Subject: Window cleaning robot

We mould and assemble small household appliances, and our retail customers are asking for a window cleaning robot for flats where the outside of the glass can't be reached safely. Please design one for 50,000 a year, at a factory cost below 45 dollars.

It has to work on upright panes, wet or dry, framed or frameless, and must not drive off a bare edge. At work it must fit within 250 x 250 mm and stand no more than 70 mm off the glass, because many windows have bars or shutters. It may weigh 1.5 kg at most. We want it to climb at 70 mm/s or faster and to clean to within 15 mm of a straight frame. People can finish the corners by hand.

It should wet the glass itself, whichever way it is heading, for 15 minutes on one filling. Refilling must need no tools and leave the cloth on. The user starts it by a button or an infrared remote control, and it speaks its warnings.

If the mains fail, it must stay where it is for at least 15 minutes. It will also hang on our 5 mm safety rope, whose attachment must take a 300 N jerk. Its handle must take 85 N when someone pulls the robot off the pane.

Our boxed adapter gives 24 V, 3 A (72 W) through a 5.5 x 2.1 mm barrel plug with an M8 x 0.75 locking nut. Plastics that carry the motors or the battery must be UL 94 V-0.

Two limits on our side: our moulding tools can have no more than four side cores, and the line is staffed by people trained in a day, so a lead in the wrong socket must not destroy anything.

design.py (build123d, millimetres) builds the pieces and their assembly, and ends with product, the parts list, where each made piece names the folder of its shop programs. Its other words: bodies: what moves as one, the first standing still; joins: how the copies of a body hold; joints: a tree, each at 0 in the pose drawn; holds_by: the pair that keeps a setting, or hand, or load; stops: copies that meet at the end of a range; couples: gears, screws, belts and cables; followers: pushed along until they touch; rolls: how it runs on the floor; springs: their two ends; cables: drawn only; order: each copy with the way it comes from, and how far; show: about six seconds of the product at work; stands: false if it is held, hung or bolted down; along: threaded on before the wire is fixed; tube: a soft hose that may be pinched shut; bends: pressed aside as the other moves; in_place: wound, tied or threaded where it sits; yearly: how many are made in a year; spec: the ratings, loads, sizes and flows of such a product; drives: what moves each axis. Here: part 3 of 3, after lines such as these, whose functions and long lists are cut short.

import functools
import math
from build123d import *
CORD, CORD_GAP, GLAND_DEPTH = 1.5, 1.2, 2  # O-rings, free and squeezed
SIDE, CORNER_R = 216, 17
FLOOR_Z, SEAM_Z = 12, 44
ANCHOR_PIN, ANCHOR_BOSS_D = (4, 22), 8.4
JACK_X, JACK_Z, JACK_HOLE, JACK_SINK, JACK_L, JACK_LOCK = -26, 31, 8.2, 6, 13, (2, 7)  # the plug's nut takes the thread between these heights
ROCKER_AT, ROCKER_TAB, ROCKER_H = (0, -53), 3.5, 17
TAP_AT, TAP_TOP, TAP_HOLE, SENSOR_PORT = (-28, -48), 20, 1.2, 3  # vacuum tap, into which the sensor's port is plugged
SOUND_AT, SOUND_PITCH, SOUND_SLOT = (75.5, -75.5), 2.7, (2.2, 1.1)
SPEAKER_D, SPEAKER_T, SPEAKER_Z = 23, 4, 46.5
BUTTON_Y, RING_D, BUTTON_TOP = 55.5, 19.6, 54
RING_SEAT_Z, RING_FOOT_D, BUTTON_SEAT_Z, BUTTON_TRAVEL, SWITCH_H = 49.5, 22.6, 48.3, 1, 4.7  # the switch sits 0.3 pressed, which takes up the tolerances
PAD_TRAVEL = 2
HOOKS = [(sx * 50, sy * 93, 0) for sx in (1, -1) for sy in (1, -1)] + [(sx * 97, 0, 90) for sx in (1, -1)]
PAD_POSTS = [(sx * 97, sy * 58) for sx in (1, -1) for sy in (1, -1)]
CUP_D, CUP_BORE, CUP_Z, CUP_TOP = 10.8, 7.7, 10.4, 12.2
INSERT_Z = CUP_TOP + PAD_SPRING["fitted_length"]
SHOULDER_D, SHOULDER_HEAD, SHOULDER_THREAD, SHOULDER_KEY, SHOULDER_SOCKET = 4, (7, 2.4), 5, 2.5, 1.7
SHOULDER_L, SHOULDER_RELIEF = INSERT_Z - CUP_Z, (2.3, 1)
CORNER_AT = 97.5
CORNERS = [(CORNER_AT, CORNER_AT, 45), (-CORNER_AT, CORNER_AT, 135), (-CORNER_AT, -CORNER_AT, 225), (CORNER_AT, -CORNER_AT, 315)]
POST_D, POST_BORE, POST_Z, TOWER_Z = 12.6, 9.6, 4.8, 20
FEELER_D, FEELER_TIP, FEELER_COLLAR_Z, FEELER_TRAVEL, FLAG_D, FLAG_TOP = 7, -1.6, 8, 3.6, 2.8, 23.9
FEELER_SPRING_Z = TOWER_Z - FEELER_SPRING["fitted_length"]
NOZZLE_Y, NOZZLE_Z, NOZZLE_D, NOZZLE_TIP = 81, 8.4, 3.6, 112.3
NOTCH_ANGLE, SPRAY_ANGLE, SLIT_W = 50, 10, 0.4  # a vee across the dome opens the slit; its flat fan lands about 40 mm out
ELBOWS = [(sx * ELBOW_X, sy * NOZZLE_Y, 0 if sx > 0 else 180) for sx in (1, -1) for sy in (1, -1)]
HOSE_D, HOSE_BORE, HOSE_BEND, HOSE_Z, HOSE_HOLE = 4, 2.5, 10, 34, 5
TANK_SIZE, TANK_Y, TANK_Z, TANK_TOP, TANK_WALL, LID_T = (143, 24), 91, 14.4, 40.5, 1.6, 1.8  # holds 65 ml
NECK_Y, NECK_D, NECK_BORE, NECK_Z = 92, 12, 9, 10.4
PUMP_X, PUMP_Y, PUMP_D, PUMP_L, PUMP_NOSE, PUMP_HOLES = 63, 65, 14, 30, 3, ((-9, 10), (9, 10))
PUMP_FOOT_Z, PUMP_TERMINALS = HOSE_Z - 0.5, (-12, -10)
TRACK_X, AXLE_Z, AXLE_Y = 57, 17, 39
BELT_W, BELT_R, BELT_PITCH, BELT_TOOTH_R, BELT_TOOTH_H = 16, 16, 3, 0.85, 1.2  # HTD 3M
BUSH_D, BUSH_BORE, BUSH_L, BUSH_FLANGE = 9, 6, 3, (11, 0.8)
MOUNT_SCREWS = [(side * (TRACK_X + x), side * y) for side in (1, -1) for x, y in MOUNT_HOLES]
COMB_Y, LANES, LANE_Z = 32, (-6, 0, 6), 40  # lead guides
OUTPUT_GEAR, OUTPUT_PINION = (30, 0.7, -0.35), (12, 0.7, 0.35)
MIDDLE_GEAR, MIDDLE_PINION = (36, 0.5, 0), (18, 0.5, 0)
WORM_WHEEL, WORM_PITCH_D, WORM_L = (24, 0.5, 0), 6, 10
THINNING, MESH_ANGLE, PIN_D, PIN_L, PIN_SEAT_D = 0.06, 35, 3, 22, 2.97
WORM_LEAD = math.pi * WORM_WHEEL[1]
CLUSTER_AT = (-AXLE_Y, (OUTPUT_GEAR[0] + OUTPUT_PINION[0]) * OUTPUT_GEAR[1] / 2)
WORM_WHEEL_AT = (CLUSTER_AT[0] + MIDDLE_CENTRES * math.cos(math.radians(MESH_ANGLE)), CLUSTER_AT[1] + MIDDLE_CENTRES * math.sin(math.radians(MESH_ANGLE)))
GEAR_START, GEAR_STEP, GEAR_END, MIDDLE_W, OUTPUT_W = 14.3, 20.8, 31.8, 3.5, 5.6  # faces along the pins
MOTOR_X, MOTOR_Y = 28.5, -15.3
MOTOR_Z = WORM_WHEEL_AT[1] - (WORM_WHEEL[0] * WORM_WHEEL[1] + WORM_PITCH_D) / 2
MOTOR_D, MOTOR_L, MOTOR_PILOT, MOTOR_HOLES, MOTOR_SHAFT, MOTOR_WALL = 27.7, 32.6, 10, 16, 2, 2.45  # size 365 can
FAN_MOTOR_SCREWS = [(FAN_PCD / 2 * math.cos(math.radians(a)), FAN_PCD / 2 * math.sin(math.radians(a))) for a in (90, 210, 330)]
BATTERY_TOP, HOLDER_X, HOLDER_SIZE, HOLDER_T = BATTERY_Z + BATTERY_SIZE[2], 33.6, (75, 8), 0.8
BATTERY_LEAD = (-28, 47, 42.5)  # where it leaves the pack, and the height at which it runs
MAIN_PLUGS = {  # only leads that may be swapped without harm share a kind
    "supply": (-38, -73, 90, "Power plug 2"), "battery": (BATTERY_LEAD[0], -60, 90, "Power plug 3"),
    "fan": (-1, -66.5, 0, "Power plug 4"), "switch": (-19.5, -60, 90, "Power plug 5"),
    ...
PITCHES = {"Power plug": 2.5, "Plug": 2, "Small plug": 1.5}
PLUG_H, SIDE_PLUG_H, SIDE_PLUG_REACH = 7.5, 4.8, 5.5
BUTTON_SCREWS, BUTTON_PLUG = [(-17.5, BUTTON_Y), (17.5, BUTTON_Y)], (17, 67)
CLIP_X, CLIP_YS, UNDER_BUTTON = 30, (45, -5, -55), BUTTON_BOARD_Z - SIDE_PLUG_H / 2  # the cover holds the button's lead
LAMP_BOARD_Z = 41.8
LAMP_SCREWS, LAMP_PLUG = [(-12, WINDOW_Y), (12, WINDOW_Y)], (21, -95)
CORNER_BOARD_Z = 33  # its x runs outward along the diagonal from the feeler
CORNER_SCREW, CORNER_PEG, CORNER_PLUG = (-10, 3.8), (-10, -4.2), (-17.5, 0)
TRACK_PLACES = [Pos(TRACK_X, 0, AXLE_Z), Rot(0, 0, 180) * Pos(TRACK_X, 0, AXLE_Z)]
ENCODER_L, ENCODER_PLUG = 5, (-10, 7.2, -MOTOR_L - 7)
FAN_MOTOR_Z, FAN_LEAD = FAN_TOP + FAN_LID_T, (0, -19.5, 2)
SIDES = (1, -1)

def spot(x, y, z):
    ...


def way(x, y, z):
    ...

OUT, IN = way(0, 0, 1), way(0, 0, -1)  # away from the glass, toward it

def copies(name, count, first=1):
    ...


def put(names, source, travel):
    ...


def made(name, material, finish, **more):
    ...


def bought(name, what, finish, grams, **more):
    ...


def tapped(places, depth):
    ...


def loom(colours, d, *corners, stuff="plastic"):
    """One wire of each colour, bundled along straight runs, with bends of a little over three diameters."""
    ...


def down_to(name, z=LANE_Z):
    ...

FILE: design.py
def switch_lead(side, z):
    x, y = ROCKER_AT[0] + side * ROCKER_TAB, ROCKER_AT[1]
    return loom("red", 1.5, (x, y, FLOOR_Z + ROCKER_H), (x, y, z), *[(px, py - side * 2 * PITCHES["Power plug"], pz) for px, py, pz in down_to("switch", z)])


def side_leads(side, hand):
    """Track motor, pump and both corner boards of one side."""
    pump_lane, corner_lane, motor_lane = (side * (TRACK_X + x) for x in LANES)
    encoder_y = side * (MOTOR_Y - ENCODER_PLUG[2])
    mouth = CORNER_AT + (CORNER_PLUG[0] - SIDE_PLUG_REACH) / math.sqrt(2)
    low, high = CORNER_BOARD_Z - SIDE_PLUG_H / 2, LANE_Z + 4
    pump_x, pump_y = side * (PUMP_X + PUMP_TERMINALS[0]), PUMP_Y + PUMP_TERMINALS[1]
    return [
        *loom("orange brown red yellow black", 0.9, (side * (TRACK_X + MOTOR_X + ENCODER_PLUG[0]), encoder_y, AXLE_Z + MOTOR_Z + ENCODER_PLUG[1]), (motor_lane, encoder_y, LANE_Z), *down_to(f"{hand} motor")),
        *loom("blue red", 1.1, (pump_x, pump_y, HOSE_Z), (pump_x, pump_y - 2.5, HOSE_Z), (pump_lane, 45, LANE_Z), *down_to(f"{hand} pump")),
        *loom("red yellow black", 0.9, (side * mouth, mouth, low), (side * 78.3, 78.3, low), (side * 78.3, 72, high), (corner_lane, TRACK_X, high), (corner_lane, 43, high), (corner_lane, 35.5, LANE_Z), *down_to(f"upper {hand}")),
        *loom("red yellow black", 0.9, (side * mouth, -mouth, low), (side * 77, -77, low), (side * 77, -59, LANE_Z - 1),
              (MAIN_PLUGS[f"lower {hand}"][0], -59, LANE_Z - 1), *down_to(f"lower {hand}", LANE_Z - 1)),  # looped, so that both plugs draw back
    ]


def track_unit(k, hand):
    """Bodies, joints, couples, joins and assembly steps of track unit k."""
    side, place = SIDES[k - 1], TRACK_PLACES[k - 1]
    at = lambda x, y, z: spot(*(place * Pos(x, y, z)).position)
    outward, inward, ahead, behind = way(side, 0, 0), way(-side, 0, 0), way(0, side, 0), way(0, -side, 0)
    drive_wheel, idler_wheel = copies("Wheel", 2, 2 * k - 1)
    cluster_pin, wheel_pin = copies("Gear pin", 2, 2 * k - 1)
    bushes = copies("Bush", 4, 4 * k - 3)
    hood, output, cluster, wheel, worm, belt = (f"{name}-{k}" for name in ("Track hood", "Output gear", "Cluster gear", "Worm wheel", "Worm", "Belt"))
    motor, armature, drive_axle, idler_axle = (f"{name}-{k}" for name in ("Track motor", "Track armature", "Drive axle", "Idler axle"))
    track, idler, middle, first, rotor = (f"{hand} {name}" for name in ("track", "idler", "cluster", "worm wheel", "motor"))
    hinge = lambda name, point, axis=(-1, 0, 0): {"name": name, "type": "hinge", "on": "frame", "moves": name, "at": point, "axis": list(axis)}
    mesh = math.radians(MESH_ANGLE)
    return {
        "bodies": {track: [drive_axle, drive_wheel, output], idler: [idler_axle, idler_wheel], middle: [cluster], first: [wheel], rotor: [armature, worm]},
        "joints": [hinge(track, at(0, -AXLE_Y, 0)), hinge(idler, at(0, AXLE_Y, 0)), hinge(middle, at(GEAR_STEP, *CLUSTER_AT)),
                   hinge(first, at(GEAR_STEP, *WORM_WHEEL_AT)), hinge(rotor, at(MOTOR_X, MOTOR_Y, MOTOR_Z), way(0, 1, 0))],
        # The motor drives the greased train, and the worm can't be driven back; the couples count from the track
        "couples": [{"follows": idler, "drive": track, "between": [idler_wheel, drive_wheel], "belt": belt},
                    {"follows": middle, "drive": track, "ratio": -OUTPUT_GEAR[0] / OUTPUT_PINION[0], "between": [cluster, output]},
                    {"follows": first, "drive": middle, "ratio": -MIDDLE_GEAR[0] / MIDDLE_PINION[0], "between": [wheel, cluster]},
                    {"follows": rotor, "drive": first, "ratio": WORM_WHEEL[0], "between": [worm, wheel]}],
        "joins": [[worm, armature, "press"], [cluster_pin, hood, "press"], [wheel_pin, hood, "press"], [output, drive_axle, "press"]],
        # 8 mN m through 120 to 1 at 39% give 0.37 N m; climbing takes 0.21; the current limit sets the peak
        "drives": [{"joint": track, "by": [motor, armature], "rated": 0.3, "peak": 0.48, "speed": 360}],
        "order": [
            {"group": f"{hand} motor", "steps": [{"put": [motor, armature]}, put(worm, behind, 12)]},
            {"group": f"{hand} running gear", "steps": [
                {"put": [idler_wheel]}, put(belt, outward, 20), put(drive_wheel, outward, 22), put([drive_axle, idler_axle], outward, 36),
                put(bushes[0::2], outward, 14), put(bushes[1::2], inward, 6), put(output, outward, 8)]},
            {"group": f"{hand} track", "steps": [
                {"put": [hood]}, put(wheel, IN, 32), put(wheel_pin, outward, 24),
                {**put(f"@{hand} motor", ahead, 20), "lead": WORM_LEAD, "at": at(MOTOR_X, MOTOR_Y, MOTOR_Z)},
                put(copies("Track motor screw", 2, 2 * k - 1), behind, 42),
                {"put": [cluster], "path": [way(0, -1.6 * side * math.cos(mesh), -1.6 * math.sin(mesh)), way(0, 0, -26)]}, put(cluster_pin, outward, 24),
                put(f"@{hand} running gear", IN, 20), put(f"Track base-{k}", IN, 20), put(copies("Track base screw", 2, 2 * k - 1), IN, 10)]},
        ],
    }


TRACK_UNITS = [track_unit(1, "right"), track_unit(2, "left")]
of_tracks = lambda key: [item for unit in TRACK_UNITS for item in unit[key]]
FOUR = (1, 2, 3, 4)
WHITE, DARK, STEEL = "#eef1f2 plastic", "#3c3e40 plastic", "zinc steel"
PLUG_KINDS = [kind for *_, kind in MAIN_PLUGS.values()]
MAIN_SOCKETS = [name for kind in dict.fromkeys(PLUG_KINDS) for name in copies(kind, PLUG_KINDS.count(kind))]
SERIES = {"Power plug": ("XH", 3), "Plug": ("PH", 2), "Small plug": ("ZH", 1)}  # and amperes
TRACK_MOTOR = "DC motor 365, 24 V 6 W, 7200 rpm, with knurled shaft and Hall encoder"
FAN_MOTOR = "brushless outer-rotor motor 12 to 26 V, 35 W, held at up to 25000 rpm by its driver, with knurled stainless shaft and sealed ball bearings"
TACTILE = "soft tactile switch 6 x 6 x 5, 1.3 mm travel, 3.5 N, with rubber return spring"
HOSE = f"polyurethane hose {HOSE_BORE} x {HOSE_D}"
TAPE = "hook-and-loop tape 12 mm, self-adhesive hooks, sew-on loops"
HOOK_STRIPS, LOOP_STRIPS = copies("Hook strip", len(HOOKS)), copies("Loop strip", len(HOOKS))
UNDER_LAMP = LAMP_BOARD_Z - SIDE_PLUG_H / 2
ON_GLASS = AXLE_Z - BELT_R
feelers_at = lambda value: {f"feeler {k}": value for k in FOUR}
climbed = lambda mm: {"roll": mm, **{f"{hand} track": round(math.degrees(mm / BELT_R)) for hand in ("right", "left")}}

product = {
    "name": "Window cleaning robot",
    "yearly": 50000,
    "pieces": {
        **made("Chassis", "PC-ABS V0", WHITE),
        **made("Cover", "PC-ABS V0", WHITE),
        **made("Strap", "TPU", "#6b3236 leather"),  # the grain is etched in the mould
        **made("Strap clamp", "galvanised steel DX51D", STEEL),
        **made("Button ring", "PC", "#7fd6de plastic"),
        **made("Button", "ABS", WHITE),
        **made("Window", "PC", "#5a262a plastic"),
        **made("Pad plate", "ABS", "#b4b7b8 plastic"),
        **made("Skirt", "silicone", "dark grey rubber"),
        **made("Cloth", "fabric", "#38393b fabric"),  # microfibre on closed-cell foam with a bound edge
        **made("Shoulder screw", "stainless steel 304", "stainless steel",  # with a thread-locking patch
               threads=[{"male": True, "d": 3, "pitch": 0.5, "from": [0, 0, -SHOULDER_L - SHOULDER_RELIEF[1]], "to": [0, 0, -SHOULDER_L - SHOULDER_THREAD]}]),
        **made("Pad spring", "stainless steel 304", "stainless steel"),
        **made("Bumper", "acetal (POM)", DARK),
        **made("Retainer", "PC-ABS V0", DARK),
        **made("Feeler", "acetal (POM)", "black plastic"),
        **made("Feeler spring", "stainless steel 304", "stainless steel"),
        **made("Track hood", "PC-ABS V0", "light grey plastic"),
        **made("Track base", "PC-ABS V0", "light grey plastic"),
        **made("Track gasket", "foam", "dark grey foam"),  # closed-cell EPDM sponge, as is the fan seal
        **made("Wheel", "PC", "white plastic"),
        **made("Drive axle", "stainless steel 304", "stainless steel"),
        **made("Idler axle", "stainless steel 304", "stainless steel"),
        **made("Output gear", "acetal (POM)", "white plastic"),
        **made("Cluster gear", "PA6", "#e8dcb8 plastic"),
        **made("Worm wheel", "acetal (POM)", "white plastic"),
        **made("Worm", "brass C360", "brass"),
        **made("Fan seal", "foam", "dark grey foam"),
        **made("Fan case", "PC-ABS V0", "black plastic"),
        **made("Fan lid", "PC-ABS V0", "black plastic"),
        **made("Impeller", "PA6-GF30", "grey plastic"),
        **made("Impeller shroud", "PA6-GF30", "grey plastic"),
        **made("Exhaust duct", "PC-ABS V0", "black plastic"),
        **made("Tank", "PP", "#cfe3ec plastic"),
        **made("Wick", "felt", "white felt"),  # bonded polyester fibre that lifts water 200 mm
        **made("Tank lid", "PP", "#cfe3ec plastic"),
        **made("Filler cap", "silicone", "grey rubber"),
        **made("Elbow", "ABS", "#b4b7b8 plastic"),
        **made("Nozzle", "PC-ABS", "#6f7274 plastic"),
        **made("Battery pad", "foam", "dark grey foam"),  # soft silicone foam, rated UL 94 V-0 at this thickness
        **made("Battery holder", "galvanised steel DX51D", STEEL),
        **made("Main board", "FR4", "green plastic"),  # all boards are lacquered against damp
        **made("Button board", "FR4", "green plastic"),
        **made("Lamp board", "FR4", "green plastic"),
        **made("Corner board", "FR4", "green plastic"),
        **{f"{name} screw": {"bought": "TAPPING 3x10"} for name in ("Strap", "Track mount", "Fan")},
        "Cover screw": {"bought": "TAPPING 3x10", "finish": "stainless steel"},
        "Track base screw": {"bought": "TAPPING 3x8", "finish": "stainless steel"},
        "Elbow screw": {"bought": "TAPPING 2.3x6", "finish": "stainless steel"},
        **{f"{name} screw": {"bought": "TAPPING 3x8"} for name in ("Tank", "Main board")},
        **{f"{name} screw": {"bought": "TAPPING 2.3x6"} for name in ("Pump", "Duct", "Holder", "Corner board", "Button board", "Lamp board")},
        **{f"{name} screw": {"bought": "ISO7045 M2.5x5"} for name in ("Track motor", "Fan motor")},  # with a thread-locking patch
        "Insert": {"bought": "INSERT M3x5"},
        **bought("Gear pin", f"ground stainless pin {PIN_D} x {PIN_L}, knurled at one end", "stainless steel", 1.2, material="stainless steel 303"),
        **bought("Anchor pin", f"stainless grooved pin ISO 8740, {ANCHOR_PIN[0]} x {ANCHOR_PIN[1]}", "stainless steel", 2.2, material="stainless steel 303"),  # its ridges bite into the chassis
        **bought("Supply socket", "screw-locking DC panel socket 5.5 x 2.1, 24 V 5 A, with a thread for the plug's nut", "nickel", 5,
                 threads=[{"male": True, "d": 8, "pitch": 1, "from": [0, 0, 0], "to": [0, 0, -8]}]),
        **{name: {"bought": f"ORING {bore}x{CORD}", "material": "rubber EPDM"} for name, bore in (("Neck seal", NECK_D), ("Sensor seal", SENSOR_PORT))},
        "Socket nut": {"bought": "ISO4035 M8x1"},
        **bought("Main switch", "sealed snap-in rocker switch KCD1, 21 x 15, 6 A, IP65, with panel gasket", "red plastic", 4, material="PA6"),
        **bought("Belt", "timing belt HTD 240-3M, 16 wide, glass cord, with 1.8 mm grip backing", "dark grey rubber", 17, material="rubber CR"),
        **bought("Hook strip", TAPE, "black fabric", 0.2, material="fabric"),
        **bought("Loop strip", TAPE, "black fabric", 0.15, material="fabric"),
        **bought("Bush", f"sintered bronze flanged bush {BUSH_BORE} x {BUSH_D} x {BUSH_L + BUSH_FLANGE[1]}", "bronze", 1.1, material="sintered bronze"),
        **bought("Track motor", TRACK_MOTOR, "zinc steel", 44, threads=tapped([(-MOTOR_HOLES / 2, 0), (MOTOR_HOLES / 2, 0)], -4)),
        **bought("Track armature", TRACK_MOTOR, "steel", 24),
        **bought("Fan stator", FAN_MOTOR, "aluminium", 40, threads=tapped(FAN_MOTOR_SCREWS, 4)),
        **bought("Fan rotor", FAN_MOTOR, "steel", 22),
        **bought("Pump", "self-valved solenoid water pump 24 V 3 W, 0.06 ml a stroke, stalls at 2 bar", "black plastic", 22),
        **bought("Tee", f"barbed tee for {HOSE_BORE} mm hose", "white plastic", 0.15, material="PP"),
        **{f"{name} hose": {"bought": HOSE, "finish": "#d8e4e8 rubber", "material": "TPU", "tube": HOSE_D} for name in ("Feed", "Pump", "Side", "Nozzle")},
        **bought("Check valve", f"barbed in-line spring check valve for {HOSE_BORE} mm hose, opens at 0.05 bar", "white plastic", 0.4, material="PP"),  # keeps the side hose from draining
        **bought("Breather", "weldable vent membrane 7 mm on PP fleece", "white plastic", 0.02, material="PP"),
        **bought("Battery", "lithium battery pack 14.8 V 900 mAh, 4 A continuous, with protection board and 10k thermistor, on three leads", "#2d62b8 plastic", 100),
        **bought("Speaker", "speaker 23 mm 8 ohm 0.5 W", "black plastic", 4),
        **{name: item for kind in PLUG_KINDS for series, amperes in [SERIES[kind[:-2]]]
           for name, item in bought(kind, f"JST {series} {kind[-1]}-way socket and plug, {amperes} A", "white plastic", 0.1 * int(kind[-1])).items()},
        **{name: item for ways in (3, 4, 6) for name, item in bought(f"Side plug {ways}", f"JST PH {ways}-way side-entry socket and plug, 2 A", "white plastic", 0.1 * ways).items()},
        **bought("Light gate", "slotted optical switch ITR9608", "black plastic", 0.7),
        **bought("Pressure sensor", "gauge pressure sensor XGZP6859D, -10 kPa, I2C, 3.3 V", "black plastic", 0.6),
        **bought("Tactile switch", TACTILE, "black plastic", 0.2),
        **bought("Tactile plunger", TACTILE, "black plastic", 0.03),
        **bought("Status lamp", "LED 3 mm red, smoked lens", "black plastic", 0.1),
        **bought("Infrared eye", "infrared receiver 3 mm, 38 kHz", "black plastic", 0.1),
    },
    "bodies": {
        "frame": ["Chassis-1"],
        **{name: parts for unit in TRACK_UNITS for name, parts in unit["bodies"].items()},
        "fan": ["Fan rotor-1", "Impeller-1", "Impeller shroud-1"],
        "pad": ["Pad plate-1", "Skirt-1", "Cloth-1", *HOOK_STRIPS, *LOOP_STRIPS],
        "button": ["Button-1"],
        "plunger": ["Tactile plunger-1"],
        **{f"feeler {k}": [f"Feeler-{k}"] for k in FOUR},
        **{f"bumper {k}": [f"Bumper-{k}"] for k in FOUR},
    },
    "joins": [
        *of_tracks("joins"),
        # Plastics are welded by ultrasound; the impeller sits on a knurl and a flat, against a shoulder
        ["Impeller-1", "Fan rotor-1", "press"], ["Impeller shroud-1", "Impeller-1", "weld"],
        ["Tank lid-1", "Tank-1", "weld"], ["Breather-1", "Tank lid-1", "weld"], ["Wick-1", "Tank-1", "press"],
        ["Filler cap-1", "Tank-1", "press"], ["Filler cap-1", "Chassis-1", "press"],
        ["Skirt-1", "Pad plate-1", "press"], ["Speaker-1", "Cover-1", "glue"], ["Anchor pin-1", "Chassis-1", "press"], ["Main switch-1", "Chassis-1", "snap"],
        *[[strip, "Pad plate-1", "glue"] for strip in HOOK_STRIPS], *[[strip, "Cloth-1", "sew"] for strip in LOOP_STRIPS],
        ["Fan seal-1", "Chassis-1", "glue"], ["Battery pad-1", "Chassis-1", "glue"],  # self-adhesive
        *[join for k in FOUR for join in (
            [f"Insert-{k}", "Chassis-1", "press"], [f"Retainer-{k}", "Chassis-1", "weld"], [f"Nozzle-{k}", f"Elbow-{k}", "glue"],
            [f"Light gate-{k}", f"Corner board-{k}", "solder"], [f"Side plug 3-{k}", f"Corner board-{k}", "solder"])],
        *[[tube, end, "press"] for k in (1, 2) for tube, *ends in (  # stretched over their barbs
            (f"Feed hose-{k}", "Tank-1", f"Pump-{k}"), (f"Pump hose-{k}", f"Pump-{k}", f"Tee-{k}"), (f"Side hose-{k}", f"Tee-{k}", f"Check valve-{k}"),
            (f"Nozzle hose-{2 * k - 1}", f"Tee-{k}", f"Elbow-{2 * k - 1}"), (f"Nozzle hose-{2 * k}", f"Check valve-{k}", f"Elbow-{2 * k}")) for end in ends],
        *[[part, "Main board-1", "solder"] for part in (*MAIN_SOCKETS, "Pressure sensor-1")],
        *[[part, "Button board-1", "solder"] for part in ("Tactile switch-1", "Side plug 6-1")],
        *[[part, "Lamp board-1", "solder"] for part in ("Status lamp-1", "Infrared eye-1", "Side plug 4-1")],
    ],
    "joints": [
        *of_tracks("joints"),
        {"name": "fan", "type": "hinge", "on": "frame", "moves": "fan", "at": spot(0, 0, FAN_MOTOR_Z), "axis": IN},
        {"name": "pad", "type": "slide", "on": "frame", "moves": "pad", "at": spot(0, 0, CUP_Z), "axis": OUT, "range": [0, PAD_TRAVEL]},
        {"name": "button", "type": "slide", "on": "frame", "moves": "button", "at": spot(0, BUTTON_Y, RING_SEAT_Z), "axis": IN, "range": [0, BUTTON_TRAVEL], "holds_by": "hand"},
        {"name": "plunger", "type": "slide", "on": "frame", "moves": "plunger", "at": spot(0, BUTTON_Y, RING_SEAT_Z), "axis": IN, "range": [0, BUTTON_TRAVEL]},
        *[{"name": f"feeler {k}", "type": "slide", "on": "frame", "moves": f"feeler {k}", "at": spot(x, y, FEELER_COLLAR_Z), "axis": OUT, "range": [0, FEELER_TRAVEL]} for k, (x, y, _) in zip(FOUR, CORNERS)],
        *[{"name": f"bumper {k}", "type": "hinge", "on": "frame", "moves": f"bumper {k}", "at": spot(x, y, FEELER_COLLAR_Z), "axis": OUT} for k, (x, y, _) in zip(FOUR, CORNERS)],
    ],
    "stops": [
        {"joint": "pad", "at": 0, "between": ["Pad plate-1", "Shoulder screw-1"]}, {"joint": "pad", "at": PAD_TRAVEL, "between": ["Pad plate-1", "Chassis-1"]},
        {"joint": "button", "at": 0, "between": ["Button-1", "Button ring-1"]}, {"joint": "button", "at": BUTTON_TRAVEL, "between": ["Button-1", "Tactile plunger-1"]},
        {"joint": "plunger", "at": BUTTON_TRAVEL, "between": ["Tactile plunger-1", "Tactile switch-1"]},
        *[{"joint": f"feeler {k}", "at": 0, "between": [f"Feeler-{k}", f"Retainer-{k}"]} for k in FOUR],
        *[{"joint": f"feeler {k}", "at": FEELER_TRAVEL, "between": [f"Feeler-{k}", "Chassis-1"]} for k in FOUR],
    ],
    "couples": of_tracks("couples"),
    "followers": [{"joint": "plunger", "between": ["Tactile plunger-1", "Button-1"], "toward": -1}],  # the switch's own spring returns the button
    "drives": [*of_tracks("drives"), {"joint": "fan", "by": ["Fan stator-1", "Fan rotor-1"], "rated": 0.01, "peak": 0.015, "speed": 150000}],
    "bends": [["Skirt-1", "Chassis-1"]],

    "springs": [
        *[{"copy": f"Pad spring-{k}", "from": ["pad", spot(x, y, CUP_TOP)], "to": ["frame", spot(x, y, INSERT_Z)]} for k, (x, y) in zip(FOUR, PAD_POSTS)],
        *[{"copy": f"Feeler spring-{k}", "from": [f"feeler {k}", spot(x, y, FEELER_SPRING_Z)], "to": ["frame", spot(x, y, TOWER_Z)]} for k, (x, y, _) in zip(FOUR, CORNERS)],
    ],
    # Rails
    #   24 V, 3 A from the outside adapter: locking socket, two wires of 0.35 mm2, 4 A fuse F1, switch Q4, diode D1; before each run U3 opens Q4
    #     and rests the charger, to test the battery under the fan's load, but only while U9 finds no suction; Q4 closes by itself if U3 loses its supply
    #   14.8 V, 3 A from the battery: two wires of 0.35 mm2 and the thermistor's, 4 A fuse F2, diode D2; it feeds the fan for 20 minutes at its
    #     full 35 W; the charger U2 fills it in 4 hours, at 0.27 A to 16.8 V, between 0 and 50 deg C, and then stops
    #   main rail, 24 or 14.8 V, 3 A: from both diodes through the main switch, on two wires of 0.35 mm2; switched off, only the charger works
    #   drive rail, 1.2 A: from the main rail through Q3; the button clears the latch U8, which opens Q3 whatever the controller does
    #   3.3 V, 0.5 A from the converter U1 on the main rail: controller U3, motion sensor U4, voice chip U7, pressure sensor U9, light gates and lamps
    # Loads and inputs, each on its own keyed plug of the main board
    #   fan motor: main rail, 1.5 A at 24 V and 2.9 A at most on the battery, driver in the motor; speed command and pulse on U3, which caps the suction at 2600 Pa by U9; four wires
    #   track motors: bridges U5 and U6 on the drive rail, 0.25 A, limited to 0.44 A; U3 reads their encoders, and finds frames by the rise in their
    #     current; five wires each; the worms hold, so no brakes
    #   pumps: switches Q1 and Q2 with flyback diodes on the drive rail, 0.13 A; two wires each
    #   four light gates: inputs of U3; three wires each
    #   button and ring lamps: U8 and U3; six wires; the button stops tracks and pumps at once, the fan on a long press,
    #     which U3 ignores while U9 finds suction
    #   status lamp and infrared eye: U3; four wires. Speaker: U7; two wires
    "cables": [
        *side_leads(1, "right"), *side_leads(-1, "left"),
        *loom("red black", 1.5, (JACK_X, -SIDE / 2 + JACK_SINK + JACK_L, JACK_Z), (JACK_X, -83, JACK_Z), (JACK_X, -83, 43), *down_to("supply", 43)),
        *loom("red white black", 1.5, (*BATTERY_LEAD[:2], BATTERY_TOP), BATTERY_LEAD, *down_to("battery", BATTERY_LEAD[2])),
        *switch_lead(-1, 39.5), *switch_lead(1, 42),
        *loom("red black blue yellow", 1.2, (0, FAN_LEAD[1], FAN_MOTOR_Z + FAN_LEAD[2]), (0, -28, FAN_MOTOR_Z + FAN_LEAD[2]), (9.5, -42, 41), (9.5, MAIN_PLUGS["fan"][1], 41), *down_to("fan", 41)),
        # The cover's three leads are looped, so that it stands on its lower edge while they are plugged in
        *loom("red blue green yellow grey black", 0.8, (BUTTON_PLUG[0] + SIDE_PLUG_REACH, BUTTON_PLUG[1], UNDER_BUTTON), (CLIP_X, BUTTON_PLUG[1], UNDER_BUTTON),
              (CLIP_X, -91, UNDER_BUTTON), (48.2, -91, UNDER_BUTTON + 2), (48.2, MAIN_PLUGS["button"][1], UNDER_BUTTON + 2), *down_to("button", UNDER_BUTTON + 2)),
        *loom("red green white black", 0.8, (LAMP_PLUG[0] + SIDE_PLUG_REACH, LAMP_PLUG[1], UNDER_LAMP), (36, LAMP_PLUG[1], UNDER_LAMP), (44, -90.3, UNDER_LAMP),
              (70, -90.3, UNDER_LAMP), (70, MAIN_PLUGS["lamp"][1], UNDER_LAMP), *down_to("lamp", UNDER_LAMP)),
        *loom("red black", 0.9, (SOUND_AT[0] - SPEAKER_D / 2, SOUND_AT[1], SPEAKER_Z - 2), (58, SOUND_AT[1], SPEAKER_Z - 2), (52, -68, SPEAKER_Z),
              (52, -48, SPEAKER_Z), (MAIN_PLUGS["speaker"][0], -48, SPEAKER_Z), *down_to("speaker", SPEAKER_Z)),
    ],
    "order": [
        *of_tracks("order"),
        {"group": "impeller", "steps": [{"put": ["Impeller-1"]}, put("Impeller shroud-1", IN, 10)]},
        {"group": "fan", "steps": [
            {"put": ["Fan stator-1", "Fan rotor-1"]}, put("Fan lid-1", IN, 16), put(copies("Fan motor screw", 3), IN, 8), put("@impeller", IN, 12), put("Fan case-1", IN, 16)]},
        {"group": "tank", "steps": [{"put": ["Tank-1"]}, put("Wick-1", OUT, 14), put("Tank lid-1", OUT, 6), put("Breather-1", OUT, 3)]},
        *[{"group": f"nozzle {k}", "steps": [{"put": [f"Elbow-{k}"]}, put(f"Nozzle-{k}", way(math.copysign(1, x), 0, 0), 6)]} for k, (x, _, _) in zip(FOUR, ELBOWS)],
        *[{"group": f"corner board {k}", "steps": [{"put": [f"Corner board-{k}"]}, put([f"Light gate-{k}", f"Side plug 3-{k}"], IN, 6)]} for k in FOUR],
        *[{"group": f"pump {k}", "steps": [
            {"put": [f"Pump-{k}"]}, put(f"Pump hose-{k}", way(side, 0, 0), 8), put(f"Tee-{k}", way(side, 0, 0), 8),
            put(f"Side hose-{k}", way(0, -1, 0), 8), put(f"Check valve-{k}", way(0, -1, 0), 8)]} for k, side in enumerate(SIDES, 1)],
        {"group": "main board", "steps": [{"put": ["Main board-1"]}, put("Pressure sensor-1", IN, 6), put(MAIN_SOCKETS, OUT, 6)]},
        {"group": "button board", "steps": [{"put": ["Button board-1"]}, put(["Tactile switch-1", "Tactile plunger-1"], OUT, 6), put("Side plug 6-1", IN, 6)]},
        {"group": "lamp board", "steps": [{"put": ["Lamp board-1"]}, put(["Status lamp-1", "Infrared eye-1"], OUT, 6), put("Side plug 4-1", IN, 6)]},
        {"group": "cover", "steps": [
            {"put": ["Cover-1"]}, put(["Button ring-1", "Window-1", "Speaker-1"], IN, 16), put("Button-1", IN, 16),
            {"put": ["Strap-1"], "in_place": "threaded"}, put(copies("Strap clamp", 2), IN, 12), put(copies("Strap screw", 4), IN, 12),
            put("@button board", IN, 16), put("@lamp board", IN, 16),
            put([*copies("Button board screw", 2), *copies("Lamp board screw", 2)], IN, 10)]},
        {"group": "pad", "steps": [{"put": ["Pad plate-1"]}, put("Skirt-1", OUT, 6)]},
        {"group": "cloth", "steps": [{"put": ["Cloth-1"]}, *[put(list(pair), OUT, 4) for pair in zip(LOOP_STRIPS, HOOK_STRIPS)]]},
        {"put": ["Chassis-1"]},
        put([*copies("Insert", 4), "Main switch-1", "Anchor pin-1"], IN, 24),
        put("Supply socket-1", way(0, -1, 0), 20), put("Socket nut-1", way(0, 1, 0), 14),
        put([*copies("Feeler spring", 4), *copies("Bumper", 4)], IN, 20), put(copies("Feeler", 4), IN, 24), put(copies("Retainer", 4), IN, 14),
        *[put(f"@nozzle {k}", IN, 14) for k in FOUR], put(copies("Elbow screw", 4), IN, 8),
        put([*copies("Track gasket", 2), "Fan seal-1", "Battery pad-1", "Neck seal-1", "Sensor seal-1"], OUT, 32),
        put("@right track", OUT, 44), put("@left track", OUT, 44), put(copies("Track mount screw", len(MOUNT_SCREWS)), OUT, 36),
        put("Exhaust duct-1", OUT, 32), put(copies("Duct screw", 2), OUT, 30), put("@fan", OUT, 32), put(copies("Fan screw", 4), OUT, 24),
        put("@tank", OUT, 36), put(copies("Tank screw", 2), OUT, 12), put("@pump 1", OUT, 20), put("@pump 2", OUT, 20), put(copies("Pump screw", 4), OUT, 24),
        put("Battery-1", OUT, 32), put("Battery holder-1", OUT, 12), put(copies("Holder screw", 2), OUT, 16),
        {"put": [*copies("Feed hose", 2), *copies("Nozzle hose", 4)], "in_place": "threaded"},
        *[put(f"@corner board {k}", OUT, 24) for k in FOUR], put(copies("Corner board screw", 4), OUT, 16),
        put("@main board", OUT, 32), put(copies("Main board screw", 4), OUT, 28),
        put("@cover", OUT, 18), put(copies("Cover screw", 8), IN, 28),
        put([*copies("Pad spring", 4), "Filler cap-1"], IN, 14), put("@pad", IN, 18), put(copies("Shoulder screw", 4), IN, 24), put("@cloth", IN, 10),
    ],
    "rolls": {"along": way(0, 1, 0), "wheels": []},
    "show": [
        {"move": {"pad": ON_GLASS, **feelers_at(ON_GLASS - FEELER_TIP), "button": BUTTON_TRAVEL}, "seconds": 0.5},
        {"move": {"button": 0, "fan": 720}, "light": True, "seconds": 0.5},
        {"move": {**climbed(200), "fan": 4320}, "seconds": 2.2, "steady": True},
        {"move": {"feeler 1": 0, "feeler 2": 0, "fan": 5040}, "seconds": 0.4},
        {"move": {**climbed(180), **feelers_at(ON_GLASS - FEELER_TIP), "fan": 5760}, "seconds": 0.4},
        {"move": {**climbed(0), "fan": 9360}, "seconds": 2, "steady": True},
    ],
    "stands": False,  # the vacuum holds it to the pane
    "spec": {
        "grams": 1300,
        "volts": 24, "watts": 72,  # the adapter; the robot takes 68 W at most
        "loads": [{"on": "Anchor pin-1", "newtons": 300, "way": way(0, -1, 0)}, {"on": "Strap-1", "newtons": 85, "way": OUT}],  # a fall into the rope; lifting it off the pane
        "flows": [{"of": "water", "bar": 1, "in": spot(0, TANK_Y, HOSE_Z), "out": spot(math.copysign(NOZZLE_TIP - NOZZLE_D / 2, x), y, NOZZLE_Z), "bore": SLIT_W} for x, y, _ in ELBOWS],
    },
}
